Subject: Powered walking trainer for our clinics

Hello,

We equip and service rehabilitation clinics. Today two or three therapists hold a patient up and move the legs by hand. We want to build a lower limb exoskeleton walker: a wheeled machine that carries part of the patient's weight and moves both legs through the step, with one therapist beside it. We expect to build 60 a year.

Patients weigh up to 100 kg and stand up to 1.85 m tall. From hip joint to shoe sole they measure 830 to 990 mm, and across the hips 360 to 410 mm. They wear their own shoes, up to 115 mm wide. The machine must take them from a stool, hip joint 680 mm above the floor, until their feet hang free.

Each hip and knee needs 40 N m of help, 65 N m at peak. Hips must bend 95 degrees forward and 15 back, knees 100. Toes must not drag. Walking speed is 0.4 m/s on level indoor floors. Patients lean on the grips with up to 300 N a hand, and a helper may pull the machine with 200 N.

It has to pass a door 950 mm wide, be no longer than 1.4 m, stay under 1.9 m high at every setting and weigh less than 150 kg. Patients step in from the front and the therapist kneels there, so keep that side open.

We need three hours on a charge, no mains lead while walking, and nothing above 60 V. Patient and therapist must each be able to stop it. A stop must not drop the patient, and without power one person must be able to lower the patient and roll the machine away.

Our workshop machines, welds and coats metal. Suppliers nearby do sheet metal, castings, forgings, extrusions, plastic and rubber moulding, thermoforming, printing, sewing, springs and circuit boards.

Regards,
Head of clinic equipment

**Design reasoning**

**What the patient asks of the machine**

1. **Load cases.** A 100 kg patient is 1,000 N, hanging about 20 mm behind the hip axis. Each grip takes 300 N, each leg joint 65 N m. The lift also raises carriage and legs, an estimated 70 kg: 170 × 9.81 = 1,670 N.

**Holding the patient from behind**

2. **One mast at the rear of a U-shaped base.** An overhead frame must clear a 1.85 m head plus its straps, which the 1.9 m limit doesn't allow. A mast on each side is cramped: at 410 mm hips the leg drives span about 700 mm, leaving 125 mm a side in the door for mast, guide and carriage. Two lifts would also have to run in step. The rear mast leaves the front open.

3. **Base.** The rails are 44 × 64 × 3.2 steel tube, 712 mm apart inside. A castor at its full 100 kg rating, swung forward, bends its rail with 981 N × 0.72 m; over 10.9 cm³ that is 65 MPa. Leaning on both grips tips the machine forward with 600 N × 0.32 m = 192 N m about the castors. The patient hangs 0.09 m behind that line; batteries, wheel motors and mast lie far behind it.

4. **Lift.** The hip axis travels 460 mm, from 612 to 1,072. A trapezoidal screw would lock, and without power someone would have to crank the patient down. I choose a 3,000 N ball screw actuator with power-off brake, hand release and lowering brake. It stands inside the mast, whose 143 mm inside width takes the motor beside the screw.

5. **Guides.** Two size 20 rails ride on the carriage; their four blocks stay on the mast, 240 mm apart in height. Each rail must cover 240 + 77.5 + 460 = 778 mm, so it is 790 long, and this makes the cabinet tall. With 600 N of the patient on the grips, the tilt about the actuator is 600 × 1.06 + 400 × 0.65 = 0.9 kN m; arms and legs add an estimated 0.3. That is 2.5 kN a block.

6. **Weight through the thighs.** A vest alone would put 1,000 N on the ribs. Padded loops round the thigh roots hang from the vest and leave the space between the legs free. Vest and loops hang from a 19 mm aluminium beam. The patient's line is 0.556 m ahead of its seat, which puts 556 N m × 113 / 21,843 mm² = 2.9 kN on the top M8 screw.

7. **Following the step.** The lift follows the body's rise and fall by the signal of a load pin between actuator and carriage. There is no sprung float, so smoothness depends on control and on the lift's speed, which is still too low for 0.4 m/s.

**Legs that fit and push**

8. **Drives on the joint axes.** A linear actuator on a 60 mm crank loses lever toward the ends of the hip's 110 degrees: 65 / (0.06 × cos 55°) = 1.9 kN, with the crank standing out of the leg. Four equal rotary drives avoid both. At 12 A, a frameless motor gives 12 × 0.08 × 100 × 0.7 = 67 N m through a 100 to 1 strain wave set rated at 40 N m. A crossed roller bearing carries the leg's tilting load.

9. **Joint details.** A spoked ring between reducer and output plate measures torque; it also carries the leg's tilting moment, so its reading needs testing. Friction, mostly under diamond shims, passes an estimated 106 N m against 65, with dowels behind it except at the flexspline and the circular spline. Polyurethane buffers end the travel beyond the controller's range.

10. **Length and width.** Bars of 38 × 19 mm slide in milled links and are pinned every 10 mm. At the pin holes, 65 N m makes 65,000 / 3,540 mm³ = 18 MPa. A hand wheel turns a right-and-left Tr12 × 2 screw and sets 322 to 462 mm between the hip pads.

11. **Ankles without motors.** A spring lifts the toes: 144 N × 53 mm = 7.6 N m with the foot square. The foot cradle is 129 mm wide inside and open at the toes.

12. **Grips on two separate bars.** A bar across the front would block the therapist. Each 25.4 × 2.5 mm steel tube folds up and locks in both positions. Its root sees 300 N × 0.465 m / 939 mm³ = 149 MPa in bending, against 355 MPa yield.

**Stopping, power and leads**

13. **Stop without a fall.** Buttons in both grip balls, on the vest's front and on the cabinet open one loop. Lift and wheel brakes close, and the shorted leg motors damp the legs. The legs have no brakes, because a limp leg must be movable. Two pulls on the cabinet's back free the lift's brake and the wheels.

14. **Supply.** Two 25.2 V, 14 Ah packs hold 706 Wh; full charge is 29.4 V. Geared hub motors turn the 140 mm wheels at 410 degrees a second, or 0.5 m/s.

15. **Leads.** They cross the lift in two energy chains and loop behind hip and knee. The main cable of each loop ends in M16 plugs, so a worn one is changed without opening a cover.

**Making 60 a year**

- Base and mast: sawn tube and laser-cut plate, welded and coated. The guide pads are milled after welding, so that all four blocks share one plane.
- Carriage plate, side plates, back beam: laser-cut aluminium, then milled and drilled.
- Links, bars, brackets: milled 6061. Drive housings: turned 7075; the end cap's bearing seat is cut in one chucking with its pilot, because the two align the rotor.
- Rear cover and cabinet fronts: thermoformed ABS with 3 degrees of draft. Hood: aluminium sheet, rolled at its corners and welded to its back. Leg covers, cuffs and foot cradles: printed, because their shapes would need costly moulds.
- Bought: motors, reducers, bearings, guides, actuator, wheels, batteries, controller, sensors, buckles and plungers.

**Assembly and service**

1. Weld and coat the base; fit castors, wheels and batteries.
2. Put the actuator into the mast on the bench; bolt on the mast.
3. Build the carriage, hang it on the actuator's rod, pin it, then screw its blocks to the mast.
4. Fit boards, handles, hood and fronts.
5. Build the four drives on their links, then fit bars and covers; add side plates, legs, cuffs and feet.
6. Fit handlebars, vest and rear covers. Zero the joints, test the lock switches and the stop loop, proof-load the lift.

The rear cover is in two halves, so each battery is reached alone.

**Check against the brief**

- Patient 100 kg: lift force met, 1,670 of 3,000 N. The seams of vest and loops are to be proof-loaded. The back beam is only 19 mm thick; its sideways sway is to be tested.
- Hip to shoe sole 830 to 990 mm: met, 803 to 1,013. With a thigh under 420 the cuff moves to its second row of holes.
- Height 1.85 m: not shown for the vest. Its shoulder straps arch 583 mm above the hip axis, which is to be tried on tall patients.
- Hips 360 to 410 mm, shoes 115 mm: met, 322 to 462 and 129.
- Stool at 680 mm, feet free: met, 612; the longest leg hangs 24 mm clear.
- 40 and 65 N m: 40 is met at the joint by calculation, 9 A × 0.08 × 100 × 0.7 = 50, heat to be tested. 65 isn't shown: the 67 at 12 A rest on an assumed efficiency of 0.7, which is to be measured; under 0.68 the drive needs a stronger motor. Both are missed for the patient at a raised hip. The machine's own leg held straight out needs an estimated 45 N m, so a leg can't be held there for long, and of the 65 N m only 20 are left for the patient. The hip needs a spring that balances the machine's leg; its force and room are to be worked out.
- Hip 95 and 15 degrees, knee 100: met, 108, 21 and 112 (105 at the shortest thigh). The hip's last degrees need the handlebars folded up; against a lowered bar the leg could crush a hand. An inductive switch on each bar's holder sees the tube only when the bar leans on its backstop, where the lock's pin springs in. Until both switches close, the controller ends the hips' travel at 45 degrees, more than a step needs. There nothing of the leg rises above its hip drive, which only turns. So the bars come down once the patient stands. The leaning tube stands 3.9 mm from the middle of a switch that is sure only to 0.8 × 5 = 4 mm, and that on flat steel. A round tube shortens that reach, so the bar needs a flat steel target, or the holder a switch of longer range. Whether both switches then close, and the angle at which they open, are to be tested.
- Toes clear: spring sized, to be tested with patients' shoes.
- 0.4 m/s: wheels met, 0.5. The knee's 150 degrees a second needs 262 rad/s × 0.08 = 21 V, all that a nearly empty battery gives, so the step must slow then. Worn packs, as below, still hold 15% after three hours' walking, which should keep it clear of that; their voltage under load is to be measured. The lift's 50 mm/s doesn't keep up with the body's rise and fall: in the model's step the hip sinks 8.2 mm while the machine rolls 42 mm, which at 0.4 m/s takes 78 mm/s. A faster lift or a sprung float is to be worked out.
- Grips 300 N: met in the tube for a single load, 149 of 355 MPa. The lock sector's weld ends close to that root, so its fatigue life is to be worked out; stiffness of lock and arm to be tested. Helper's 200 N: to be tested.
- Door 950 mm, length 1.4 m, height 1.9 m: met, 860, 1.24 with the legs hanging, and 1.72.
- Under 150 kg: estimated 131, to be weighed.
- Three hours: met by calculation with packs worn to 80%, 706 Wh × 0.8 / 160 W = 3.5 h, but the 160 W are an estimate, to be measured. Two 10 Ah packs would run 3.15 h when new, a margin that ageing uses up.
- No mains lead, under 60 V: met, with batteries on board and 29.4 V at full charge; the brake resistor cuts in at 30.8 V.
- Open front: met, but the grips are only 154 to 294 mm apart, depending on the hip width, so the handlebars must be folded up while the patient steps in.
- Stops for both people, no fall, lowering and rolling without power: provided, to be tested. Folding up the bars takes the grips' buttons out of reach, so the patient has one more on the vest's front.

The model that follows doesn't have the hip spring yet. I won't release it to a clinic without one.

design.py (build123d, millimetres) builds the pieces and their assembly, and ends with product, the parts list, where each made piece names the folder of its shop programs. Its other words: bodies: what moves as one, the first standing still; joins: how the copies of a body hold; joints: a tree, each at 0 in the pose drawn; stops: copies that meet at the end of a range; couples: gears, screws, belts and cables; rolls: how it runs on the floor; springs: their two ends; cables: drawn only; order: each copy with the way it comes from, and how far; show: about six seconds of the product at work; along: threaded on before the wire is fixed; carries: the load of its use; yearly: how many are made in a year; spec: the ratings, loads, sizes and flows of such a product; drives: what moves each axis; tools: tool points with their payload. Part 1 of 5:

FILE: design.py
"""Lower limb rehabilitation exoskeleton walker: two powered legs on a lifting cabinet, over a wheeled U-shaped base."""
import functools
import itertools
import math
from collections import defaultdict
from contextlib import contextmanager

from build123d import *


# x is the patient's left, y points rearward, the origin lies on the floor under the hip axis.
INCH = 25.4
X, Y, Z = Vector(1, 0, 0), Vector(0, 1, 0), Vector(0, 0, 1)
UP, DOWN = (Align.CENTER, Align.CENTER, Align.MIN), (Align.CENTER, Align.CENTER, Align.MAX)
SIDES = {1: "left", -1: "right"}
THIN, SHEET, STOUT, FLAT, HEAVY, PLATE, SLAB, THICK = 1.52, 3.04, 4.76, 6.35, 7.94, 9.53, 15.88, 19.05  # stock gauges
PITCH = {3: 0.5, 4: 0.7, 5: 0.8, 6: 1, 8: 1.25, 10: 1.5, 12: 1.75}
TAP_DRILL = {3: 2.5, 4: 3.3, 5: 4.2, 6: 5, 8: 6.8, 10: 8.5, 12: 10.2}
FINE = 1.5  # pitch of the M12 and M16 threads of plungers and inserts
CLEARANCE = {3: 3.4, 4: 4.5, 5: 5.5, 6: 6.6, 8: 9}
COUNTERBORE = {3: 6.5, 4: 8, 5: 9.5, 6: 11, 8: 14.5}
PILOT_PLAY = 0.02  # comes off every spigot
DOWEL_FIT = 0.02  # a dowel is pressed into a hole reamed so much under, and slips into one so much over
DOWEL_PLAY = 0.2  # where a pilot or another dowel already centres the piece, the hole is drilled so much over
CLINCH_HOLE, STANDOFF_H, PILLAR_STUD = 4.2, 10, 8

# Axes, from the straight hanging leg; a positive pitch swings a link rearward.
HIP_X, HIP_Z = 232, 902  # inner face of the leg drives, height of the hip axis
THIGH, SHANK = 420, 390
THIGH_RANGE, SHANK_RANGE = (370, 490), (350, 440)  # under 420 the thigh cuff goes on its second row, and at 370 the controller ends the knee's travel at 105
HIP_RANGE, KNEE_RANGE, ANKLE_RANGE = (-108, 21), (-2, 112), (-15, 25)
LIFT_RANGE, LIFT_SPEED, WIDTH_RANGE = (-290, 170), 50, (-50, 20)  # the longest leg hangs clear of the floor by 24
THIGH_PITCH, SHANK_PITCH = {1: 12, -1: -26}, {1: 31, -1: -12}

# Base
TUBE_W, TUBE_H, TUBE_WALL, TUBE_R = 1.75 * INCH, 2.5 * INCH, 3.2, 4
RAIL_X, RAIL_Z, RAIL_FRONT, RAIL_REAR = 378, 73, -127, 700
RAIL_TOP, RAIL_INNER = RAIL_Z + TUBE_H, RAIL_X - TUBE_W / 2
BEAM_Y, SILL_X, SILL_REAR, VENT = 634, 55, 765, 6
BEAM_REAR = BEAM_Y + TUBE_W / 2
CASTOR_Y, CASTOR_TRAIL, CASTOR_D, CASTOR_BOSS_D, CASTOR_COLLAR = -85, 20, 60, 22, 3
WHEEL_X, WHEEL_Y, WHEEL_D, WHEEL_W, AXLE_D, AXLE_FLATS = 315, 735, 140, 50, 16, 13
FLOOR_HALF, FLOOR_FRONT, FLOOR_REAR = 265, 622, 800
BATTERY_X, BATTERY_Y, BATTERY = 190, 730, (100, 135, 60)
STRAP_FOOT, STRAP_R, STRAP_W, BATTERY_LEAD, BATTERY_PAD = 20, 2, 120, (40, 30), 3
STRAP_H = BATTERY[2] + BATTERY_PAD
REAR_COVER, REAR_COVER_Y, REAR_COVER_R, REAR_COVER_EDGE = (860, 220, 123), 706, 26, 18
SHELL_WALL, SHELL_DRAFT, COVER_PILLAR, COVER_PILLAR_D = 3, 3, 40, INCH / 2
REAR_COVER_Z = RAIL_TOP + COVER_PILLAR + SHELL_WALL - REAR_COVER[2]
BEAM_PILLAR_X, RAIL_PILLAR_Y = (135, 270), 685

# Mast and lift
MAST_W, MAST_D, MAST_WALL, MAST_R, MAST_FRONT = 6 * INCH, 3.5 * INCH, 4.8, 8, 626
MAST_Y, MAST_FOOT, MAST_TOP = MAST_FRONT + MAST_D / 2, RAIL_TOP + 2 * PLATE, 1150  # top
FLANGE_HALF, FLANGE_FRONT, FLANGE_REAR, TRUNK_HOLE, TRUNK_Y = 115, 612, 760, 36, 683
MAST_PORT, PORT_D, PORT_BORE = (680, 1000), 35, 29  # a bus plug passes
RELEASE_X, RELEASE_Z, RELEASE_THREAD = 140, 1250, 10  # both pulls ride on the cabinet's back, so that the hand sinks with it: left the lift's, right the wheels'
MAST_BOLTS = list(itertools.product((-97, 97), (670, 705, 740)))
GUIDE_W, GUIDE_H, GUIDE_STACK, GUIDE_PITCH, GUIDE_SEAT = 20, 17.5, 30, 60, 9  # profile rail, size 20
BLOCK_W, BLOCK_L, BLOCK_HOLES = 44, 77.5, (36, 32)
BLOCK_PAD, BLOCK_SEAT = (136, 60), 4.7  # pads on the mast, milled to this height after welding
RAIL_SEAT, RAIL_ROOM = 1.5, 2  # each rail lies in a milled seat; the first of a pair bears on its shoulder, the second follows it
LIFT_RAIL_X, LIFT_RAIL_L, LIFT_RAIL_Z, LIFT_BLOCK_Z = 45, 790, 1047, (860, 1100)
ACTUATOR_Z, ACTUATOR_SHUT, ACTUATOR_STROKE, ACTUATOR_EYE, ACTUATOR_ROD, ROD_FLATS, LIFT_PIN = 420, 730, 500, 28, 25, 18, 10
ACTUATOR_LOWEST = ACTUATOR_Z + ACTUATOR_SHUT + (ACTUATOR_STROKE - LIFT_RANGE[1] + LIFT_RANGE[0]) / 2  # the lift works in the middle of the stroke
ROD_EYE_Z = ACTUATOR_LOWEST - LIFT_RANGE[0]
SADDLE_L, SADDLE_BAR, SADDLE_ABOVE, SADDLE_PIN = 70, 2.5 * INCH, 15.5, 60
HEAD_HALF, HEAD_REAR, HEAD_BELOW, HEAD_ABOVE = 25, 700, ACTUATOR_LOWEST - MAST_TOP, 42
STOP_BAR, STOP_SCREW_X = (134, INCH, 0.625 * INCH), 22
STOP_BAR_Z = LIFT_BLOCK_Z[0] - BLOCK_L / 2 - LIFT_RANGE[1] - STOP_BAR[2] / 2

# An energy chain hangs on each side of the mast, from the carriage plate to an anchor on the mast's back
CHAIN, CHAIN_ROOM, CHAIN_X, CHAIN_BEND_Z = (38, 19), (30, 15), 102, 820  # outside and inside; the centre of its bend
CHAIN_END_L, CHAIN_END_Z, CHAIN_SCREWS, CHAIN_COMB = 40, {"base": 920, "carriage": 980}, (8, 14), 8
ANCHOR_HALF = CHAIN_X + CHAIN[0] / 2

# Cabinet
CABINET_HALF, CABINET_LOW, CABINET_TOP, CABINET_R, CABINET_SEAM, CABINET_REAR = 165, 615, 1550, 25, 549, 745
NOTCH_LOW, NOTCH_TOP, MAST_GAP, FRONT_EDGE, FRONT_PILLAR, SPOT_FACE = 824, 993, 83, 20, 80, 0.5
CARRIAGE_BACK = MAST_FRONT - BLOCK_SEAT - GUIDE_STACK + RAIL_SEAT
CARRIAGE_FACE = CARRIAGE_BACK - SLAB
FRONT_SEAT = CARRIAGE_FACE + RAIL_SEAT  # of the width rails and the back beam
CARRIAGE_HALF, CARRIAGE_LOW, CARRIAGE_TOP = CABINET_HALF - THIN - 0.05, 625, 1540
FRONT_DEPTH = CABINET_SEAM - CARRIAGE_FACE + FRONT_PILLAR + SHELL_WALL
FRONT_PILLAR_X, UPPER_PILLAR_Z, LOWER_PILLAR_Z = 125, (1040, 1500), (655, 770)
HOOD_FRONT, HOOD_SCREW_Z = CABINET_SEAM + 0.5, (700, 1020, 1250, 1490)
HOOD_DEPTH = CABINET_REAR - HOOD_FRONT
FRONT_GLANDS, FRONT_GLAND_Z = (45, 90), 1060
WINDOW, WINDOW_R, WINDOW_X, WINDOW_Z, LINER_WALL, LINER_LIP = (56, 146), 14, 112, (1155, 1325), 2.5, 2  # the leads pass the carriage plate in liners
STOP_BUTTON, KEYPAD, KEYPAD_SCREWS = (615, 1160), (618, 1080), 50
SCREEN_Z, SCREEN_HOLES, FAN, FAN_HOLES, SOCKET, MAIN_SWITCH = 1380, (150, 90), (-115, 1490), 50, (140, 720), (140, 800)
HANDLE_D, HANDLE_WALL, HANDLE_BEND = INCH, 2.5, 2.5 * INCH
HELPER_Z, HELPER_OUT, HELPER_START, HELPER_SLANT, HELPER_SCREWS = (805, 1432), 297, 100, 80, (15, 48)
POWER_Z, CONTROLLER_Z, LIFT_BOARD_Z, RESISTOR_Z, CONTROLLER_HOLES, RESISTOR_HOLES = 1130, 1290, 1410, 730, (130, 70), 130

# Boards
BOARD_T = 1.6
DRIVE_BOARD, DRIVE_HOLES = (110, 60), (102, 51.2)
POWER_BOARD, POWER_HOLES, MAIN_FUSE = (150, 130), (140, 120, 3), (32, 32)
ENCODER_D, ENCODER_PCD, ENCODER_SPACER = 50, 42, 3
DRIVE_PLUGS = {"in": (34, 22), "out": (5, 22), "motor": (-28, -22), "rotor": (-38, 26), "output": (-25, 26), "torque": (-14, 26), "sole": (50, -12), "counter": (50, 10), "brake": (38, -25)}
ENCODER_PLUG, MOTOR_PEGS = (16, 0), (16, 2.3, 3)  # the pegs of a Mega-Fit 2 x 2 header: spacing, offset, hole
POWER_PLUGS = {"left battery": (56, 44), "right battery": (56, 20), "charger": (60, -12), "switch": (62, -26), "stop": (62, -39), "left leg": (45, -52), "right leg": (-45, -52),
               "left grip": (18, -55), "right grip": (-18, -55), "resistor": (-12, -40), "base": (-56, -22), "fan": (-64, 14), "lift": (-56, 48), "controller": (-30, 55)}

# Hip width slides and hip arms
WIDTH_RAIL_Z, WIDTH_RAIL_L, SLIDER_X = (850, 966), 324, 104
LEAD_Y, LEAD_Z, LEAD_D, LEAD_PITCH, JOURNAL_D, NUT_D, LUG = 561.5, 890, 12, 2, 10, 22, 30
HAND_WHEEL_X, HAND_WHEEL_D = 200, 80
SLIDER_HALF = SLIDER_X + WIDTH_RANGE[0] - THICK / 2
SLIDER_H, SLIDER_Z, SLIDER_BACK = 160, sum(WIDTH_RAIL_Z) / 2, FRONT_SEAT - GUIDE_STACK
BEARER_X, BEARER_W, BEARER_D, BEARER_SCREWS = SLIDER_X + WIDTH_RANGE[1] + LUG / 2, 0.75 * INCH, INCH, (18, 40)
CRANK_H, CRANK_ROOT, CRANK_PAD, CRANK_SCREWS, CRANK_DOWEL = 2.5 * INCH, 38, 80, (25, 18), (8, 32)
ARM_REAR, ARM_TOP, ARM_LOW = 425, 991, 857
ARM_INNER = HIP_X + 10 - SLAB
HOLDER_FRONT, HOLDER_REAR, HOLDER_H, HOLDER_SCREW_Y, HOLDER_CHEEK = 80, 330, 2 * INCH, (205, 310), 10
BAR_X, BAR_Z, BAR_PIVOT_Y, BAR_TAIL, BAR_CORNER_Y, BAR_SLOT, BAR_BACKSTOP = 300, 1020, 140, 14, -255, 26, 20
HOLDER_IN, LOCK_R, LOCK_ANGLE, LOCK_RIM, SECTOR_EDGE = 45, 45, 15, 13, 8  # the handlebar's lock, on the holder's inner side
BALL, BALL_D, BALL_FACET, BALL_SOCKET, SLEEVE_D, SLEEVE = Vector(163, -385, 1168), 72, 28, 8, 32, (42, 160)  # the tube ends BALL_SOCKET past the ball's centre
HIP_PAD = (160, 105, 15)
HIP_CLIP_Y, HIP_LOOP_Y, HIP_LOOP_Z = 252, {1: 155, -1: 105}, 660  # a P-clip under the side plate holds the leg's cable, which loops from there to the thigh

# Back support and vest
BACK_Y, BACK_PLATE, BACK_Z, BACK_PAD_T = 160, (220, 400), 1180, 20
BACK_SCREW_Z, BEAM_SCREW_Z = (1040, 1100, 1160, 1220), (871, 913, 941)
SPARE_SCREW_Z = (1280, 1340)  # let the vest down by 60 or 120 for a short trunk
BEAM_DOWEL_Z, BEAM_DOWEL = (833.5, 927), 5
VEST_T, VEST_H, VEST_Z, VEST_R, VEST_DEPTH, VEST_GAP = 5, 220, 1160, 65, 275, 40
SHOULDER_W, SHOULDER_TOP, SHOULDER_R, SHOULDER_ENDS = 80, 1490, 105, (1315, 1190)
VEST_SCREWS, SHOULDER_SCREWS = [(70, z) for z in (1070, 1130, 1190, 1250)], [(x, 1345) for x in (62, 98)]
VEST_BAR = (25, 210)  # clamps the vest to the back plate over its height
WEBBING_T, WEBBING_W, CHEST_Z, BUCKLE_BAR, ADJUSTER_BAR, BUCKLE_T = 1.5, 25, (1345, 1230, 1085), 21, 10, 4
WEBBINGS = {"Chest strap": (80, 38), "Side take-up": (60, 30), "Shoulder take-up": (33, 10), "Loop take-up": (32, 10)}  # length, tail
SIDE_TAKE_UP_Z, SHOULDER_TAKE_UP_Z = (1085, 1230), sum(CHEST_Z[:2]) / 2  # they gather the vest's girth by 200 and each shoulder loop by 50

LEG_LOOP, LEG_LOOP_W, LEG_LOOP_T, LEG_LOOP_R, LEG_LOOP_GAP = (190, 170), 80, 5, 30, 50  # inside, fore and aft and up its slope; it opens in front
LEG_LOOP_LOW, LEG_LOOP_TILT, RISER_W, RISER_T, RISER_R = (40, 805), 67, 50, 2, 4

# Crossed roller bearing 50 x 80 x 13
ROLLER_D = 50  # bore
ROLLER_OD = 80  # outer diameter
ROLLER_B = 13  # width
ROLLER_PITCH = 64.3  # rollers' circle
ROLLER_ROLLER = 4.9  # roller diameter, about
ROLLER_SEAM = 80  # diameter at which the split shows

# Strain wave cup set, size 20
GEAR_OD = 70  # circular spline outer diameter, h7
GEAR_W = 7.5  # circular spline width
GEAR_PCD = 62  # its bolt circle
GEAR_N = 12
GEAR_HOLE = 3.5  # its screw holes
GEAR_L = 33.5  # length over all
GEAR_PD = 50.8  # pitch diameter of the teeth
GEAR_BOSS = 32  # output boss diameter
GEAR_BORE = 16  # output boss bore, H7
GEAR_BPCD = 24  # output bolt circle
GEAR_BN = 8  # output screws
GEAR_BHOLE = 3.5  # output screw holes
GEAR_P = 4.7  # how far the input hub stands above the circular spline
GEAR_HUB = 20.9  # input hub diameter
GEAR_SHAFT = 9  # motor shaft bore, H7
GEAR_KEY = 3  # keyway width; 0: held by set screws alone
GEAR_KH = 1.4  # keyway depth in the hub
GEAR_SET = 3  # set screws in the hub, two at 90 degrees

# Leg drive. In a link's frame x runs down the link and z outward from the output plate's inner face.
OUTPUT_T, OUTPUT_D, OUTPUT_PCD, OUTPUT_BORE, DOWEL_D = 10, 100, 66, 42, 4
RING_TOP, RING_D, RING_ID, RING_HUB, RING_PILOT, HUB_PCD, SPOKE_W, RING_RELIEF = 18, 76, 56, 40, 20, 30, 7, 0.5
HEAD_LOW, HEAD_TOP, HEAD_PCD, HEAD_DOWEL, HOUSING_D = 19, 28, 87, 3, 94
ROLLER_Z = 29.5
ROLLER_TOP = ROLLER_Z + ROLLER_B
SEAL_D, SEAL_OD = 55, 63
CUP_Z, CUP_BOSS_T, CUP_WASHER, CUP_SHIM, RATIO = 46, 0.084 * GEAR_PD, 1.9, 0.15, 100
SPLINE_Z, WAVE_HUB = CUP_Z + GEAR_L - GEAR_P - GEAR_W, GEAR_W + GEAR_P
SPLINE_TOP = SPLINE_Z + GEAR_W
MOTOR_D, TIE_PCD, STATOR_D, STATOR_Z, STACK, ROTOR_BORE, WINDING_ROOM = 84, 77, 70, 88, 10, 40, 68  # frameless motor 70 x 10
FLANGE_SEAT, FLANGE_RIM, CAP_Z, CAP_TOP, LEAD_SLOT = SPLINE_TOP + 3, SPLINE_TOP + 1.5, 106.5, 110.5, (29, 9)
JOURNAL, BALL_RACE, RACE_B, RACE_Z, SHAFT_SEAL, SHAFT_END = 12, 21, 5, (85.5, 102), 19, 107.5  # bearings 6801
INNER_NIP, OUTER_NIP = 0.1, 0.2  # the crossed roller's rings are up to 0.075 and 0.1 under their width
RACE_SEAT, FLOATING_SEAT, JOURNAL_FIT = BALL_RACE - 0.015, BALL_RACE + 0.01, JOURNAL + 0.005  # N7, H7 and k5
PRELOAD_WASHER = (20.6, 17.8, 0.3, 0.7)  # outside, bore, sheet, working height
KEY_Z, KEY_L, KEY_DEPTH = SPLINE_Z + WAVE_HUB / 2, 10, 1.8  # parallel key A 3 x 3 x 10
BRIDGE_Z, LEAD_GROOVE, KNEE_GROOVE, NECK_HOLE = 8.5, (7, 4, 125), (6, 3), (48.5, 22, 8)  # the grooves' width, depth and reach; the read head's plug passes the hole
CLAMP_DOWEL_PCD, CLAMP_DOWEL_L = 40, 10
STOP_R, STOP_D, STOP_LOW, READER_ANGLE, READER_R, READER_SCREWS = 44.5, 8, 4, 45, 43.4, 14
WAY_R, WAY_FLOOR, WAY_CORNER, BUFFER, BUFFER_R, BUFFER_GAP = 39, STOP_LOW - 0.5, 2.9, (7.5, 6, 4), 45.4, 0.5  # the lug's way; a buffer of 95 Shore A gives 3 degrees past each end of the range

# Link, bars and covers
BAR_W, BAR_T, BAR_LOW, BAR_PLAY = 38, 19, 16, 0.2
BAR_MID, LINK_TOP = BAR_LOW + BAR_T / 2, BAR_LOW + BAR_T + BAR_PLAY
LINK_HALF, LINK_LOW, LINK_START, CHANNEL_START, LINK_END, WALL_Y = 32, 8, 53, 62, 262, DRIVE_HOLES[1] / 2
LID_SCREW_X, COVER_SCREW_X, DRIVE_BOARD_X, KNOB_X, LIMIT_X, LIMIT_D = (115, 165, 256), (70, 226), 135, 198, 218, 6
THIGH_BAR, SHANK_BAR, THIGH_BAR_END, SHANK_BAR_END, LENGTH_STEP = 248, 235, 53, 45, 10
SIDE_THREAD, INDEX_D, INDEX_DEPTH = 12, 6.1, 5.5
LEAD_HOLE, BAR_GROOVE, COIL_POCKET = (74, 7), (4, 4), (12, 11.5, 60)  # the knee's torque lead runs inside the thigh bar; width, depth and length
COIL_D, COIL_R, COIL_TURNS, COIL_GRIP_X, COIL_GRIP_D = 1.6, 4.8, 24, 70, 8  # its coiled stretch is 38 long when shut and follows the thigh's length
COIL_GRIP_PRESS = 0.08  # the cord grip's ribs stand so much over its reamed hole; they are drawn plain
BRACKET_HALF, BRACKET_TOP, BRACKET_LIP, BRACKET_SCREWS = 24, 95, 4, ((63, 85), 10)
COVER_WALL, COVER_SEAM, COVER_GAP, COVER_LOW, INNER_START = 2, 38, 0.3, 1, 50
COVER_ROWS = [(0, 48.5, 100), (67, 46.75, 100), (134, 45, 98), (201, 43.25, 95), (268, 41.5, 89)]  # along the link, half width, crown
BARREL_R, BARREL_LOW, LOBE_R, LOBE_LOW, LOBE_TOP, LOBE_EDGE, SPINE_X, SPINE_R = 50.5, 14, 54, 72, 117, 14, 146, 24
GLAND_X, GLAND_Y, GLAND_Z, GLAND_D, GLAND_WALL = (92, 207), (50, 46), 64, 16, 3
SOCKET_THREAD, SOCKET_BACK, PLUG_GRIP, PLUG_L = 16, 12, 6, 32  # bus connectors in the same holes as the glands
BEZEL_D, BEZEL_T, BEZEL_END, LENS_D, LENS_T, LENS_SEAT, STRIP, STRIP_X = 70, 5, 148, 62, 3, 3, (60, 6), 108
CUFFS = {"thigh": dict(post=245, way=1, r=81, h=100, drop=5, centre=-93, screw=100, rows=(0, 36)),  # way 1: the post stands behind; the second row raises the cuff on a short thigh
         "shank": dict(post=100, way=-1, r=66, h=80, drop=0, centre=-88, screw=85, rows=(0,))}
CUFF_TAPE, CUFF_PAD, CUFF_WALL, CUFF_BOSS, CUFF_ARC, CUFF_WRAP, CUFF_SCREWS, CUFF_STRAP_W, CUFF_STRAP_ARC = 2, 5, 3, 6, 110, 310, 14, 38, 245
POST, POST_LIP, POST_DOWEL, POST_DOWELS = (1.125 * INCH, 1.25 * INCH), 5, 5, (10, 14.5)  # two dowels hold the post square on the link, two lips the arm on the post
DISC_D, DISC_T, DISC_SEAT, CUFF_ARM_W, CUFF_ARM_T, CUFF_REACH, CUFF_TRAVEL = 54, 14, 6, 22, 19, 116, 30

# Ankle and foot; x lateral, y rearward, z up, about the ankle pin
ANKLE_PIN, ANKLE_BUSH, FORK_HALF, FORK_W, FORK_TOP, FORK_ROOF, FORK_R, FORK_SCREW = 15, 17, 24, 1.5 * INCH, 78, 24, 18, (10, 61)
SPRING_TOP, SPRING_EYE, SPRING_D, SPRING_WIRE, SPRING_PIN, SPRING_NOSE = (-46, 68), (-58, -50), 18, 2.8, 5, 7
SPRING_COILS, SPRING_STRETCH = 23, 4
STIRRUP_T, STIRRUP_REAR, STIRRUP_LOW, HOOK_SLOT, HOOK_FLOOR = THICK, 32, -72, 6, SPRING_EYE[0] + 9
ANKLE_H, SOLE_T, FOOT_T, FOOT_L, FOOT_W, HEEL, FOOT_X = 100, 5, HEAVY, 290, 136, 82, 102
FOOT_Y, FOOT_TOP = HEEL - FOOT_L / 2, SOLE_T + FOOT_T - ANKLE_H
FOOT_BEND, FOOT_TAB, FOOT_TAB_TOP, STIRRUP_SCREWS = 12, 110, -28, ((-30, -5, 20), -42)
FOOT_TAB_Y = STIRRUP_REAR - FOOT_TAB / 2 - FOOT_Y
CRADLE_FLOOR, CRADLE_WALL, CRADLE_RIM, CRADLE_BOSS, CRADLE_LOW, CRADLE_HEEL, CRADLE_TOE, CRADLE_SCREWS = 4, 3.5, 18, 7.5, 30, 70, 40, (114, 150)
FOOT_STRAP_T, FOOT_STRAP_R, FOOT_STRAP_Z = 3, 38, 18
LADDER_W, LADDER_T, LADDER_TAIL, LADDER_PITCH, RATCHET_HALF, RATCHET_BASE = 20, 2.5, 30, 4, 19, 4  # the buckle climbs the ladder strap by 75, and lets out 30
RATCHET_RIVET, RATCHET_TAB, RIVET_D = 24, 1.5, 4  # the buckle's tab is riveted to the strap, over a washer
FOOT_STRAPS = {"Toe strap": dict(y=-112, w=38, rise=52, lean=0), "Instep strap": dict(y=-15, w=50, rise=88, lean=25)}

# Index plunger M16x1.5 of the handlebar's lock
LOCK_D = 16  # body's thread
LOCK_PITCH = 1.5  # thread pitch, fine
LOCK_PIN = 10  # pin diameter, hardened, -0.02 to -0.05
LOCK_TRAVEL = 8  # the pin stands out by, and draws back by
LOCK_THREAD = 26  # thread length under the hexagon
LOCK_AF = 19  # hexagon across flats
LOCK_HEX = 8  # hexagon height
LOCK_KNOB = 31  # knob diameter
LOCK_KNOBH = 29  # knob height

# P-clip 9 mm
P_CLIP_D = 9  # diameter of the cable, pipe or hose that it holds
P_CLIP_W = 12  # width of the steel band
P_CLIP_T = 0.8  # thickness of the band
P_CLIP_LINER = 1.5  # thickness of the rubber under the band
P_CLIP_BEND = 1.5  # inner radius of the upper leg's bend
P_CLIP_HOLE = 5.3  # screw hole
P_CLIP_HX = 13.0  # from the bundle's axis to the screw
P_CLIP_END = 19.0  # from the bundle's axis to the legs' end
P_CLIP_RUN = 5.03  # straight rubber on the lower leg
P_CLIP_ARC = 283  # how far the rubber goes round the loop
P_CLIP_WIDE = 14.4  # width over the rubber

# Clamping index plunger of the leg's length: its pin springs into the next hole, and a turn of the knob screws its body down on the bar
CLAMP_THREAD, CLAMP_COLLAR, CLAMP_PIN, CLAMP_TRAVEL, CLAMP_KNOB = 16, (14, 3), 6, 5, (25, 28)


# ---------------------------------------------------------------- features

def grid(xs, ys, zs):
    return [Vector(p) for p in itertools.product(*(v if isinstance(v, (tuple, list)) else (v,) for v in (xs, ys, zs)))]


def both(half, middle=0):
    return middle - half, middle + half


def circle_of(count, pcd, z, start=0):
    return [Vector(pcd / 2, 0, z).rotate(Axis.Z, start + 360 * k / count) for k in range(count)]


def facing(point, out):
    return Plane(origin=point, z_dir=out).location


def swung(point, angle):
    return tuple(Vector(point).rotate(Axis.Z, angle))[:2]


def bore(points, out, d, depth):
    with Locations(*[facing(p, out) for p in points]):
        Cylinder(d / 2, depth, align=DOWN, mode=Mode.SUBTRACT)


def tapped(points, out, m, depth):
    """A blind thread with its tap drill three pitches deeper."""
    bore(points, out, m, depth)
    bore(points, out, TAP_DRILL[m], depth + 3 * PITCH[m])


def cleared(points, out, m, depth, sunk=0):
    bore(points, out, CLEARANCE[m], depth)
    if sunk:
        bore(points, out, COUNTERBORE[m], sunk)


def tight(d):
    return round(d - DOWEL_FIT, 2)


def easy(d):
    return round(d + DOWEL_FIT, 2)


def wide(d):
    return round(d + DOWEL_PLAY, 2)


def block(xs, ys, zs, mode=Mode.ADD):
    with Locations((sum(xs) / 2, sum(ys) / 2, sum(zs) / 2)):
        Box(abs(xs[1] - xs[0]), abs(ys[1] - ys[0]), abs(zs[1] - zs[0]), mode=mode)


def disc(d, low, top, mode=Mode.ADD):
    with Locations((0, 0, low)):
        Cylinder(d / 2, top - low, align=UP, mode=mode)


def outline(corners, plane=Plane.XY):
    """A polygon; a third number rounds that corner."""
    with BuildSketch() as sketch:
        points = [c[:2] for c in corners]
        turn = sum(a[0] * b[1] - a[1] * b[0] for a, b in zip(points, points[1:] + points[:1]))
        Polygon(*(points if turn > 0 else points[::-1]), align=None)
        for c in corners:
            if len(c) > 2:
                fillet(sketch.vertices().sort_by_distance((*c[:2], 0))[0], c[2])
    return plane * sketch.sketch


def contour(profile):
    """The corners (radius, z) of a turned profile, which is given as (diameter, z) or (diameter, z, chamfer)."""
    points, out = [Vector(p[0] / 2, p[1]) for p in profile], []
    for k, p in enumerate(points):
        near = (points[k - 1], points[(k + 1) % len(points)])
        out += [p + (q - p).normalized() * profile[k][2] for q in near] if len(profile[k]) > 2 else [p]
    return [(p.X, p.Y) for p in out]


def turned(profile):
    revolve(outline(contour(profile), Plane.XZ), Axis.Z)


def make_ring(inner, outer, low, top):
    with BuildPart() as ring:
        disc(outer, low, top)
        disc(inner, low, top, Mode.SUBTRACT)
    return ring.part


def box_tube(w, h, wall, r, plane, length):
    with BuildSketch(plane) as section:
        RectangleRounded(w, h, r)
        RectangleRounded(w - 2 * wall, h - 2 * wall, r - wall, mode=Mode.SUBTRACT)
    extrude(section.sketch, length)


def stations(legs, t):
    """Where each leg of a bent strip begins. A leg is a length, or (inner radius, angle); a positive angle bends toward +z."""
    at, out = Location(), []
    for leg in legs:
        out.append(at)
        if isinstance(leg, tuple):
            centre = leg[0] + t if leg[1] > 0 else -leg[0]
            at = at * Pos(0, 0, centre) * Rot(0, -leg[1], 0) * Pos(0, 0, -centre)
        else:
            at = at * Pos(leg, 0, 0)
    return out + [at]


def strip(legs, t, width, start=Location()):
    """A strip along +x with its underside on z = 0, leg by leg."""
    for leg, at in zip(legs, stations(legs, t)):
        section = start * at * Pos(0, 0, t / 2) * (Plane.YZ * Face.make_rect(width, t))
        if isinstance(leg, tuple):
            centre = leg[0] + t if leg[1] > 0 else -leg[0]
            revolve(section, Axis((0, 0, centre), (0, -math.copysign(1, leg[1]), 0)).located(start * at), abs(leg[1]))
        else:
            extrude(section, leg)


def tray(size, corner, edge, inset=0, below=0):
    """The drafted body of a thermoformed shell, rim on z = 0; with inset, the room inside it."""
    with BuildPart() as body:
        for z in (-below, size[2] - inset):
            shrink = inset + z * math.tan(math.radians(SHELL_DRAFT))
            with BuildSketch(Plane.XY.offset(z)):
                RectangleRounded(size[0] - 2 * shrink, size[1] - 2 * shrink, corner - shrink)
        loft(ruled=True)
        fillet(body.edges().group_by(Axis.Z)[-1], edge - inset)
    return body.part


def bent_tube(corners):
    with BuildLine() as path:
        FilletPolyline(*corners, radius=HANDLE_BEND)
    with BuildSketch(Plane(origin=corners[0], z_dir=corners[1] - corners[0])) as section:
        Circle(HANDLE_D / 2)
        Circle(HANDLE_D / 2 - HANDLE_WALL, mode=Mode.SUBTRACT)
    sweep(section.sketch, path.wire())


def handed(part, side, plane=Plane.XZ):
    return part if side > 0 else mirror(part, plane)


# ---------------------------------------------------------------- base

RAIL_L, SILL_L = RAIL_REAR - RAIL_FRONT, SILL_REAR - BEAM_REAR
ALONG_Y = Plane((0, 0, TUBE_H / 2), x_dir=X, z_dir=Y)


def make_base_rail():
    with BuildPart() as rail:
        box_tube(TUBE_W, TUBE_H, TUBE_WALL, TUBE_R, ALONG_Y, RAIL_L)
        bore([(0, CASTOR_Y - RAIL_FRONT, 0)], -Z, CASTOR_BOSS_D, TUBE_WALL)
    return rail.part


def make_rail_cap():
    with BuildPart() as cap:
        with BuildSketch():
            RectangleRounded(TUBE_W, TUBE_H, TUBE_R)
        extrude(amount=SHEET)
    return cap.part


CASTOR_BOSS = [(12, 0), (30, 0, 0.5), (30, CASTOR_COLLAR), (CASTOR_BOSS_D - 0.2, CASTOR_COLLAR), (CASTOR_BOSS_D - 0.2, 24, 1), (12, 24)]


def make_castor_boss():
    with BuildPart() as boss:
        turned(CASTOR_BOSS)
    return boss.part


def make_cross_beam():
    with BuildPart() as beam:
        box_tube(TUBE_W, TUBE_H, TUBE_WALL, TUBE_R, Plane((-RAIL_INNER, 0, TUBE_H / 2), x_dir=Y, z_dir=X), 2 * RAIL_INNER)
        bore(grid(both(WHEEL_X), 0, 0), -Z, VENT + 1, TUBE_WALL)
    return beam.part


def make_sill():
    with BuildPart() as sill:
        box_tube(TUBE_W, TUBE_H, TUBE_WALL, TUBE_R, ALONG_Y, SILL_L)
        bore([(TUBE_W / 2, SILL_L / 2, TUBE_H / 2)], X, VENT + 1, TUBE_WALL)
    return sill.part


def mast_plate(front, hole):
    with BuildPart() as plate:
        extrude(outline([(x, y - MAST_Y, 10) for x, y in ((-FLANGE_HALF, front), (FLANGE_HALF, front), (FLANGE_HALF, FLANGE_REAR), (-FLANGE_HALF, FLANGE_REAR))]), PLATE)
        bore([(x, y - MAST_Y, PLATE) for x, y in MAST_BOLTS], Z, hole, PLATE)
        bore([(0, TRUNK_Y - MAST_Y, PLATE)], Z, TRUNK_HOLE, PLATE)
    return plate.part


def make_mast_seat():
    return mast_plate(FLANGE_FRONT + 8, 8)


def make_mast_flange():
    return mast_plate(FLANGE_FRONT, CLEARANCE[8])


def make_wheel_bracket():
    """About the axle, x rearward; the flats take the hub motor's torque."""
    with BuildPart() as bracket:
        front, low, top = BEAM_REAR + 8 - WHEEL_Y, RAIL_Z + 8 - WHEEL_D / 2, RAIL_TOP - 8 - WHEEL_D / 2
        extrude(outline([(front, low, 5), (-40, low, 10), (-20, -22, 10), (24, -22, 14), (24, 20, 14), (-15, top, 14), (front, top, 5)]), PLATE)
        with BuildSketch():
            Circle(AXLE_D / 2 + 0.15)
            Rectangle(AXLE_FLATS + 0.3, 2 * AXLE_D, mode=Mode.INTERSECT)
        extrude(amount=PLATE, mode=Mode.SUBTRACT)
    return bracket.part


STRAP_HALF = BATTERY[0] / 2 + 1 + THIN
STRAP_LEGS = [STRAP_FOOT, (STRAP_R, 90), STRAP_H - 2 * STRAP_R - THIN, (STRAP_R, -90), 2 * (STRAP_HALF - THIN - STRAP_R), (STRAP_R, -90), STRAP_H - 2 * STRAP_R - THIN, (STRAP_R, 90), STRAP_FOOT]
STRAP_START = Pos(-STRAP_HALF - STRAP_R - STRAP_FOOT, 0, 0)
BATTERY_SCREWS = grid(0, both(50), 0)
STRAP_SCREWS = grid(both(STRAP_HALF + STRAP_R + 12), both(45), THIN)


def make_floor_plate():
    with BuildPart() as floor:
        extrude(outline([(x, y - BATTERY_Y, 10) for x, y in ((-FLOOR_HALF, FLOOR_FRONT), (FLOOR_HALF, FLOOR_FRONT), (FLOOR_HALF, FLOOR_REAR), (-FLOOR_HALF, FLOOR_REAR))]), STOUT)
        bore([(x + p.X, p.Y, STOUT) for x in both(BATTERY_X) for p in STRAP_SCREWS], Z, 4, STOUT)
        cleared([(x + p.X, p.Y, STOUT) for x in both(BATTERY_X) for p in BATTERY_SCREWS], Z, 5, STOUT)
    return floor.part


def make_battery_strap():
    with BuildPart() as strap:
        strip(STRAP_LEGS, THIN, STRAP_W, STRAP_START)
        cleared(STRAP_SCREWS, Z, 4, THIN)
        bore([(STRAP_HALF, *BATTERY_LEAD)], X, 20, 2 * STRAP_HALF)
        bore(grid(both(DRIVE_HOLES[1] / 2), both(DRIVE_HOLES[0] / 2), STRAP_H + THIN), Z, CLINCH_HOLE, THIN)
    return strap.part


def make_battery_pad():
    with BuildPart() as pad:
        with BuildSketch():
            RectangleRounded(BATTERY[0] - 2 * STRAP_R, STRAP_W, 4)
        extrude(amount=BATTERY_PAD)
    return pad.part


COVER_PILLARS = grid(BEAM_PILLAR_X, BEAM_Y, RAIL_TOP) + grid(RAIL_X, RAIL_PILLAR_Y, RAIL_TOP)
COVER_PLAY, COVER_CUT_R = 1.5, 4


def make_cover_pillar():
    with BuildPart() as pillar:
        disc(COVER_PILLAR_D, 0, COVER_PILLAR)
        tapped([(0, 0, COVER_PILLAR)], Z, 4, 10)
    return pillar.part


def make_rear_cover(side):
    """Two halves meet at the mast, so that each comes off by itself."""
    with BuildPart() as cover:
        add(tray(REAR_COVER, REAR_COVER_R, REAR_COVER_EDGE))
        add(tray(REAR_COVER, REAR_COVER_R, REAR_COVER_EDGE, SHELL_WALL, 1), mode=Mode.SUBTRACT)
        split(bisect_by=Plane.YZ.offset(COVER_GAP))
        with BuildSketch(Plane.XY.offset(REAR_COVER[2])):  # notch for the mast
            with Locations((0, MAST_Y - REAR_COVER_Y)):
                RectangleRounded(MAST_W + 2 * COVER_PLAY, MAST_D + 2 * COVER_PLAY, MAST_R + COVER_PLAY)
        extrude(amount=-10, mode=Mode.SUBTRACT)
        with BuildSketch(Plane.XZ.offset(REAR_COVER[1] / 2)):  # notch for the rail
            with Locations((RAIL_X, 0)):
                RectangleRounded(TUBE_W + 2 * COVER_PLAY, 2 * (RAIL_TOP + COVER_PLAY - REAR_COVER_Z), COVER_CUT_R)
        extrude(amount=-10, mode=Mode.SUBTRACT)
        cleared([(p.X, p.Y - REAR_COVER_Y, REAR_COVER[2]) for p in COVER_PILLARS], Z, 4, SHELL_WALL, SPOT_FACE)
    return handed(cover.part, side, Plane.YZ)


# ---------------------------------------------------------------- mast and lift

LIFT_BLOCK_SCREWS = [p + Vector(x, 0, z) for x in both(LIFT_RAIL_X) for z in LIFT_BLOCK_Z for p in grid(both(BLOCK_HOLES[1] / 2), MAST_FRONT + MAST_WALL, both(BLOCK_HOLES[0] / 2))]
SADDLE_BACK = MAST_D / 2 - MAST_WALL
SADDLE_SCREWS = grid(both(22), SADDLE_BACK, (-35, 5))
HEAD_SCREWS = grid(both(13), CARRIAGE_BACK - MAST_Y, (-6, 28))
LOAD_PIN_L, KEEPER, HEAD_ROOF, SADDLE_FLOOR = 55, (16, 4), 16, -ACTUATOR_EYE / 2 - 3


def make_mast():
    with BuildPart() as mast:
        box_tube(MAST_W, MAST_D, MAST_WALL, MAST_R, Plane.XY, MAST_TOP - MAST_FOOT)
        cleared([(p.X, -MAST_D / 2, p.Z - MAST_FOOT) for p in LIFT_BLOCK_SCREWS], -Y, 5, MAST_WALL)
        bore([(p.X, MAST_D / 2, p.Z - MAST_FOOT) for p in LIFT_BLOCK_SCREWS], Y, 12, MAST_WALL)  # way in for screw and driver
        cleared([(p.X, MAST_D / 2, p.Z + ACTUATOR_Z - MAST_FOOT) for p in SADDLE_SCREWS], Y, 8, MAST_WALL)
        for side in SIDES:
            bore([(side * MAST_W / 2, MAST_PORT[0] - MAST_Y, MAST_PORT[1] - MAST_FOOT)], X * side, PORT_D, MAST_WALL)
    return mast.part


def make_block_pad():
    """Seats two guide blocks. One of them is pushed against the land between the seats, the other follows its rail."""
    with BuildPart() as pad:
        shoulder, length = LIFT_RAIL_X - BLOCK_W / 2, both(BLOCK_PAD[1] / 2)
        block(both(BLOCK_PAD[0] / 2), length, (0, BLOCK_SEAT))
        block((-shoulder, shoulder - 2), length, (0, FLAT))
        cleared([p + X * x for x in both(LIFT_RAIL_X) for p in board_holes(BLOCK_HOLES[::-1], BLOCK_SEAT)], Z, 5, BLOCK_SEAT)
    return pad.part


CHAIN_SPOTS = grid(both(CHAIN_SCREWS[0]), CHAIN_SCREWS[1], 0)


def make_chain_anchor():
    """Welded across the mast's back; its ends carry the fixed ends of both chains."""
    with BuildPart() as anchor:
        extrude(outline([(x, y, 3) for x, y in ((-ANCHOR_HALF, 0), (ANCHOR_HALF, 0), (ANCHOR_HALF, CHAIN_END_L), (-ANCHOR_HALF, CHAIN_END_L))]), STOUT)
        bore([p + Vector(x, 0, STOUT) for x in both(CHAIN_X) for p in CHAIN_SPOTS], Z, 4, STOUT)
    return anchor.part


def make_actuator_saddle():
    """About the actuator's lower eye. It is screwed to the mast's rear wall alone, so the tube's size may stray."""
    with BuildPart() as saddle:
        block(both(SADDLE_L / 2), (SADDLE_BACK - SADDLE_BAR, SADDLE_BACK), (SADDLE_ABOVE - SADDLE_BAR, SADDLE_ABOVE))
        block(both(SADDLE_L / 2), both(ACTUATOR_EYE / 2 + 0.25), (SADDLE_FLOOR, SADDLE_ABOVE), Mode.SUBTRACT)
        bore([(0, SADDLE_BACK, 0)], Y, tight(LIFT_PIN), SADDLE_BAR)
        tapped(SADDLE_SCREWS, Y, 8, 18)
    return saddle.part


def make_lift_head():
    """About the actuator's rod eye. Its underside lands on the mast at the foot of the stroke."""
    with BuildPart() as head:
        front, rear = CARRIAGE_BACK - MAST_Y, HEAD_REAR - MAST_Y
        extrude(outline([(front, -HEAD_BELOW), (rear, -HEAD_BELOW), (rear, 30, 8), (front + 25, HEAD_ABOVE), (front, HEAD_ABOVE)], Plane.YZ), HEAD_HALF, both=True)
        block(both(HEAD_HALF), both(ROD_FLATS / 2 + 0.1), (-HEAD_BELOW, HEAD_ROOF), Mode.SUBTRACT)
        bore([(0, rear, 0)], Y, LIFT_PIN, LOAD_PIN_L + 3)
        tapped([(KEEPER[0], rear, 0)], Y, 5, 12)
        tapped(HEAD_SCREWS, -Y, 8, 18)
    return head.part


def make_lift_stop():
    with BuildPart() as bar:
        block(both(STOP_BAR[0] / 2), (0, STOP_BAR[1]), both(STOP_BAR[2] / 2))
        cleared(grid(both(STOP_SCREW_X), STOP_BAR[1], 0), Y, 6, STOP_BAR[1], 6)
    return bar.part


# ---------------------------------------------------------------- carriage and cabinet

def rail_holes(length):
    count = int((length - 14) // GUIDE_PITCH) + 1
    return [(k - (count - 1) / 2) * GUIDE_PITCH for k in range(count)]


def board_holes(spacing, z=0):
    """At the corners; with a third number, so many along each side."""
    count = spacing[2] if len(spacing) > 2 else 2
    return grid(*([span * (k / (count - 1) - 0.5) for k in range(count)] for span in spacing[:2]), z)


def on_carriage(spacing, z):
    return [Vector(p.X, CARRIAGE_FACE, z + p.Y) for p in board_holes(spacing)]


HELPER_SCREW_X = [side * (HELPER_START + x) for side in SIDES for x in HELPER_SCREWS]
BEARER_SCREW_SPOTS = grid(both(BEARER_X + BEARER_W / 2), CARRIAGE_FACE, [LEAD_Z + z for z in BEARER_SCREWS])
CARRIAGE_WINDOWS = [(x, z) for x in both(WINDOW_X) for z in WINDOW_Z]
BEAM_SEAT = (THICK + 2 * RAIL_ROOM, SLIDER_H + 12)


def rail_seat(middle, shoulder):
    """The two edges of a rail's seat. shoulder: the side on which the rail bears, 0 on the rail that follows."""
    return [middle + side * (GUIDE_W / 2 + RAIL_ROOM * (side != shoulder)) for side in (-1, 1)]

def make_carriage_plate():
    """Front face on y = 0, heights as in the product."""
    def front(points):
        return [(p.X, 0, p.Z) for p in points]

    with BuildPart() as plate:
        with BuildSketch(Plane.XZ):
            with Locations((0, (CARRIAGE_LOW + CARRIAGE_TOP) / 2)):
                RectangleRounded(2 * CARRIAGE_HALF, CARRIAGE_TOP - CARRIAGE_LOW, CABINET_R)
            with Locations(*CARRIAGE_WINDOWS):
                RectangleRounded(*WINDOW, WINDOW_R, mode=Mode.SUBTRACT)
            with Locations(*[(x, 712) for x in both(WINDOW_X)]):
                RectangleRounded(WINDOW[0], 76, WINDOW_R, mode=Mode.SUBTRACT)
        extrude(amount=-SLAB)
        for x, z, shoulder in zip(both(LIFT_RAIL_X), WIDTH_RAIL_Z, (1, 0)):
            block(rail_seat(x, shoulder), (SLAB - RAIL_SEAT, SLAB), (CARRIAGE_LOW, CARRIAGE_TOP), Mode.SUBTRACT)
            block(both(CARRIAGE_HALF), (0, RAIL_SEAT), rail_seat(z, -shoulder), Mode.SUBTRACT)
        with BuildSketch(Plane.XZ):
            with Locations((0, SLIDER_Z)):
                RectangleRounded(*BEAM_SEAT, 6.5)
        extrude(amount=-RAIL_SEAT, mode=Mode.SUBTRACT)
        bore(grid(0, RAIL_SEAT, BEAM_DOWEL_Z), -Y, easy(BEAM_DOWEL), 9)
        bore([(x + p.X, 0, CHAIN_END_Z["carriage"] + p.Y) for x in both(CHAIN_X) for p in CHAIN_SPOTS], -Y, 4, SLAB)
        bore(grid(both(LIFT_RAIL_X), 0, [LIFT_RAIL_Z + z for z in rail_holes(LIFT_RAIL_L)]), -Y, 5, SLAB)
        bore(grid(rail_holes(WIDTH_RAIL_L), 0, WIDTH_RAIL_Z), -Y, 5, SLAB)
        cleared(front(BEARER_SCREW_SPOTS), -Y, 5, SLAB)
        bore(grid(HELPER_SCREW_X, 0, HELPER_Z) + grid(both(STOP_SCREW_X), 0, STOP_BAR_Z), -Y, 6, SLAB)
        bore(grid(both(FRONT_PILLAR_X), 0, UPPER_PILLAR_Z + LOWER_PILLAR_Z) + front(on_carriage(CONTROLLER_HOLES, CONTROLLER_Z)) + grid(both(RESISTOR_HOLES / 2), 0, RESISTOR_Z), -Y, 4, SLAB)
        tapped(front(on_carriage(POWER_HOLES, POWER_Z) + on_carriage(DRIVE_HOLES, LIFT_BOARD_Z)), -Y, 3, 8)
        cleared(grid(0, 0, BEAM_SCREW_Z) + [(p.X, 0, ROD_EYE_Z + p.Z) for p in HEAD_SCREWS], -Y, 8, SLAB)
        for side in SIDES:
            tapped(grid(side * CARRIAGE_HALF, SLAB / 2, HOOD_SCREW_Z), X * side, 5, 11)
    return plate.part


def make_window_liner():
    """Its lip lies on the plate's front face, z = 0; both mouths are rounded."""
    with BuildPart() as liner:
        for grow, low, top in ((-0.2, -SLAB - LINER_LIP, 0), (LINER_LIP, 0, LINER_LIP)):
            with BuildSketch(Plane.XY.offset(low)):
                RectangleRounded(WINDOW[0] + 2 * grow, WINDOW[1] + 2 * grow, WINDOW_R + grow)
                RectangleRounded(WINDOW[0] - 2 * LINER_WALL, WINDOW[1] - 2 * LINER_WALL, WINDOW_R - LINER_WALL, mode=Mode.SUBTRACT)
            extrude(amount=top - low)
        ends = liner.faces().sort_by(Axis.Z)
        fillet([edge for face in (ends[0], ends[-1]) for edge in face.inner_wires()[0].edges()], 1.5)
    return liner.part


HOOD_BEND = (CABINET_R - THIN, 90)
HOOD_LEGS = [CABINET_HALF - CABINET_R - MAST_GAP, HOOD_BEND, CABINET_TOP - CABINET_LOW - 2 * CABINET_R, HOOD_BEND, 2 * (CABINET_HALF - CABINET_R), HOOD_BEND,
             CABINET_TOP - CABINET_LOW - 2 * CABINET_R, HOOD_BEND, CABINET_HALF - CABINET_R - MAST_GAP]
HOOD_START = Pos(MAST_GAP, HOOD_DEPTH / 2, 0)


def make_hood():
    """Sides, roof and floor in one strip; the front edge on y = 0, the underside on z = 0."""
    def spot(side, y, z):
        return side * CABINET_HALF, y - HOOD_FRONT, z - CABINET_LOW

    with BuildPart() as hood:
        strip(HOOD_LEGS, THIN, HOOD_DEPTH, HOOD_START)
        for side in SIDES:
            cleared([spot(side, CARRIAGE_FACE + SLAB / 2, z) for z in HOOD_SCREW_Z], X * side, 5, THIN)
            notches = [(CARRIAGE_FACE - HANDLE_D / 2, z, HANDLE_D + 2) for z in HELPER_Z] + [(LEAD_Y, LEAD_Z, JOURNAL_D + 3)] * (side > 0)
            for y, z, width in notches:
                x, deep, height = spot(side, y, z)
                bore([(x, deep, height)], X * side, width, THIN)
                block((x, x - side * THIN), (0, deep), both(width / 2, height), Mode.SUBTRACT)
        bore([spot(1, *STOP_BUTTON)], X, 22.3, THIN)  # 22 mm panel button
        bore([spot(1, *KEYPAD)], X, 12, THIN)
        cleared([spot(1, KEYPAD[0], z) for z in both(KEYPAD_SCREWS / 2, KEYPAD[1])], X, 4, THIN)
    return hood.part


CABINET_MID = (CABINET_LOW + CABINET_TOP) / 2


def make_hood_back():
    with BuildPart() as back:
        with BuildSketch():
            RectangleRounded(2 * (CABINET_HALF - THIN) - 0.1, CABINET_TOP - CABINET_LOW - 2 * THIN - 0.1, CABINET_R - THIN)
            with Locations((FAN[0], FAN[1] - CABINET_MID), (FAN[0], SOCKET[1] - CABINET_MID)):  # air out and in
                with GridLocations(0, 7, 1, 6):
                    SlotOverall(52, 4, mode=Mode.SUBTRACT)
        extrude(amount=THIN)
        cleared([p + Vector(0, SCREEN_Z - CABINET_MID) for p in board_holes(SCREEN_HOLES, THIN)], Z, 4, THIN)
        cleared([p + Vector(FAN[0], FAN[1] - CABINET_MID) for p in board_holes((FAN_HOLES, FAN_HOLES), THIN)], Z, 4, THIN)
        bore([(0, SCREEN_Z - CABINET_MID, THIN)], Z, 20, THIN)
        bore([(x, z - CABINET_MID, THIN) for x, z in (SOCKET, MAIN_SWITCH)], Z, 22.3, THIN)
        bore(grid(both(RELEASE_X), RELEASE_Z - CABINET_MID, THIN), Z, RELEASE_THREAD + 0.3, THIN)
    return back.part


UPPER_FRONT, LOWER_FRONT = (2 * CABINET_HALF, CABINET_TOP - NOTCH_TOP, FRONT_DEPTH), (2 * CABINET_HALF, NOTCH_LOW - CABINET_LOW, FRONT_DEPTH)
UPPER_MID, LOWER_MID = (CABINET_TOP + NOTCH_TOP) / 2, (NOTCH_LOW + CABINET_LOW) / 2
GLAND_SPOTS = grid([side * x for side in SIDES for x in FRONT_GLANDS], FRONT_GLAND_Z - UPPER_MID, FRONT_DEPTH)


def cabinet_front(size, middle, pillars, glands=()):
    with BuildPart() as front:
        add(tray(size, CABINET_R, FRONT_EDGE))
        add(tray(size, CABINET_R, FRONT_EDGE, SHELL_WALL, 1), mode=Mode.SUBTRACT)
        cleared(grid(both(FRONT_PILLAR_X), [z - middle for z in pillars], FRONT_DEPTH), Z, 4, SHELL_WALL, SPOT_FACE)
        if glands:
            bore(glands, Z, GLAND_D + 0.5, SHELL_WALL)
            bore(glands, Z, GLAND_D + 7, SPOT_FACE)
    return front.part


def make_upper_front():
    return cabinet_front(UPPER_FRONT, UPPER_MID, UPPER_PILLAR_Z, GLAND_SPOTS)


def make_lower_front():
    return cabinet_front(LOWER_FRONT, LOWER_MID, LOWER_PILLAR_Z)


HELPER_REACH, HELPER_H = HELPER_OUT - HELPER_START, HELPER_Z[1] - HELPER_Z[0]
HELPER_PATH = [Vector(0, 0, 0), Vector(HELPER_REACH, 0, 0), Vector(HELPER_REACH, 0, HELPER_H - HELPER_SLANT), Vector(HELPER_REACH - HELPER_SLANT, 0, HELPER_H), Vector(0, 0, HELPER_H)]


def make_helper_handle():
    with BuildPart() as handle:
        bent_tube(HELPER_PATH)
        cleared(grid(HELPER_SCREWS, HANDLE_D / 2, (0, HELPER_H)), Y, 6, HANDLE_D)
    return handle.part


HANDLE_PLUG = [(0, -2), (HANDLE_D - 0.4, -2, 0.5), (HANDLE_D - 0.4, 0), (HANDLE_D - 2 * HANDLE_WALL - 0.3, 0), (HANDLE_D - 2 * HANDLE_WALL - 0.3, 60, 1), (0, 60)]


def make_handle_plug():
    """Fills the tube where its screws clamp it."""
    with BuildPart() as plug:
        turned(HANDLE_PLUG)
        cleared(grid(0, HANDLE_D / 2, HELPER_SCREWS), Y, 6, HANDLE_D)
    return plug.part


def make_board(size, spacing):
    with BuildPart() as board:
        with BuildSketch():
            RectangleRounded(*size, 3)
        extrude(amount=BOARD_T)
        bore(board_holes(spacing, BOARD_T), Z, 3.2, BOARD_T)
    return board.part


def make_drive_board():
    with BuildPart() as board:
        add(make_board(DRIVE_BOARD, DRIVE_HOLES))
        bore(grid(both(MOTOR_PEGS[0] / 2, DRIVE_PLUGS["motor"][0]), DRIVE_PLUGS["motor"][1] - MOTOR_PEGS[1], BOARD_T), Z, MOTOR_PEGS[2], BOARD_T)
    return board.part


def make_power_board():
    with BuildPart() as board:
        add(make_board(POWER_BOARD, POWER_HOLES))
        bore([(*MAIN_FUSE, BOARD_T)], Z, 2.4, BOARD_T)  # peg of the fuse holder
    return board.part


def make_encoder_board():
    with BuildPart() as board:
        disc(ENCODER_D, 0, BOARD_T)
        bore(circle_of(3, ENCODER_PCD, BOARD_T, 60), Z, 3.2, BOARD_T)
    return board.part


# ---------------------------------------------------------------- back support and vest

BACK_REACH = FRONT_SEAT - BACK_Y


def make_back_beam():
    """x forward from its seat on the carriage plate, y is the height in the product. It straddles both rails and the lead screw; root and nose are milled square."""
    with BuildPart() as beam:
        low, top, nose = SLIDER_Z - SLIDER_H / 2, SLIDER_Z + SLIDER_H / 2, (BACK_SCREW_Z[0] - 25, BACK_SCREW_Z[-1] + 25)
        extrude(outline([(0, low), (160, low, 30), (BACK_REACH, nose[0]), (BACK_REACH, nose[1]), (BACK_REACH - 35, nose[1], 15), (128, top, 40), (0, top)]), THICK)
        extrude(outline([(60, low + 35, 15), (145, low + 35, 25), (BACK_REACH - 42, nose[0] + 15, 12), (BACK_REACH - 42, nose[1] - 52, 12), (140, top - 35, 25), (60, top - 35, 15)]), THICK, mode=Mode.SUBTRACT)
        extrude(outline([(215, low + 75), (240, low + 90), (240, top + 70), (215, top + 45)]), THICK)
        with BuildSketch():
            with Locations(*[(0, z) for z in WIDTH_RAIL_Z]):
                RectangleRounded(2 * GUIDE_H + 4, GUIDE_W + 2, 2)
            with Locations((0, LEAD_Z)):
                SlotCenterToCenter(2 * (FRONT_SEAT - LEAD_Y), LEAD_D + 4)
        extrude(amount=THICK, mode=Mode.SUBTRACT)
        tapped(grid(0, BEAM_SCREW_Z, THICK / 2), -X, 8, 24)
        tapped(grid(BACK_REACH, BACK_SCREW_Z, THICK / 2), X, 8, 18)
        bore(grid(0, BEAM_DOWEL_Z, THICK / 2), -X, tight(BEAM_DOWEL), 9)
    return beam.part


def make_back_plate():
    with BuildPart() as plate:
        with BuildSketch():
            RectangleRounded(*BACK_PLATE, 25)
        extrude(amount=FLAT)
        cleared(grid(0, [z - BACK_Z for z in BACK_SCREW_Z + SPARE_SCREW_Z], FLAT), Z, 8, FLAT)
        bore([(side * x, z - BACK_Z, FLAT) for side in SIDES for x, z in VEST_SCREWS + SHOULDER_SCREWS], Z, 5, FLAT)
    return plate.part


def make_back_pad():
    with BuildPart() as pad:
        with BuildSketch():
            RectangleRounded(*BACK_PLATE, 25)
        extrude(amount=BACK_PAD_T)
        bore(grid(0, [z - BACK_Z for z in BACK_SCREW_Z + SPARE_SCREW_Z], BACK_PAD_T), Z, 16, BACK_PAD_T)
    return pad.part


VEST_FLAT = BACK_PLATE[0] / 2 - VEST_GAP
VEST_LEGS = [VEST_FLAT, (VEST_R, 90), VEST_DEPTH - 2 * VEST_R, (VEST_R, 90), VEST_FLAT]
SHOULDER_RISE = SHOULDER_TOP - VEST_T - SHOULDER_R
SHOULDER_LEGS = [SHOULDER_RISE - SHOULDER_ENDS[0], (SHOULDER_R, 90), VEST_DEPTH + VEST_T - 2 * SHOULDER_R, (SHOULDER_R, 90), SHOULDER_RISE - SHOULDER_ENDS[1]]


def make_vest_half():
    with BuildPart() as half:
        strip(VEST_LEGS, VEST_T, VEST_H)
        cleared([(x - VEST_GAP, z - VEST_Z, VEST_T) for x, z in VEST_SCREWS], Z, 5, VEST_T)
    return half.part


def make_vest_bar():
    with BuildPart() as bar:
        with BuildSketch():
            RectangleRounded(*VEST_BAR, 8)
        extrude(amount=STOUT)
        cleared([(0, z - VEST_Z, STOUT) for _, z in VEST_SCREWS], Z, 5, STOUT)
    return bar.part


LEG_LOOP_BEND, LEG_LOOP_FLATS = (LEG_LOOP_R, 90), [size - 2 * LEG_LOOP_R for size in LEG_LOOP]
LEG_LOOP_END = (LEG_LOOP_FLATS[1] - LEG_LOOP_GAP) / 2
LEG_LOOP_LEGS = [LEG_LOOP_END, LEG_LOOP_BEND, LEG_LOOP_FLATS[0], LEG_LOOP_BEND, LEG_LOOP_FLATS[1], LEG_LOOP_BEND, LEG_LOOP_FLATS[0], LEG_LOOP_BEND, LEG_LOOP_END]


def make_leg_loop():
    with BuildPart() as loop:
        strip(LEG_LOOP_LEGS, LEG_LOOP_T, LEG_LOOP_W)
    return loop.part


# The riser begins under the loop's top, turns up round its outer edge, and runs up inside the vest.
SLOPE, ACROSS = (X.rotate(Axis.Y, angle - LEG_LOOP_TILT) for angle in (0, 90))
FLANK_X, FLANK_Y = BACK_PLATE[0] / 2 + VEST_R, BACK_Y - VEST_DEPTH / 2
LEG_LOOP_FOOT = Vector(LEG_LOOP_LOW[0], FLANK_Y, LEG_LOOP_LOW[1])
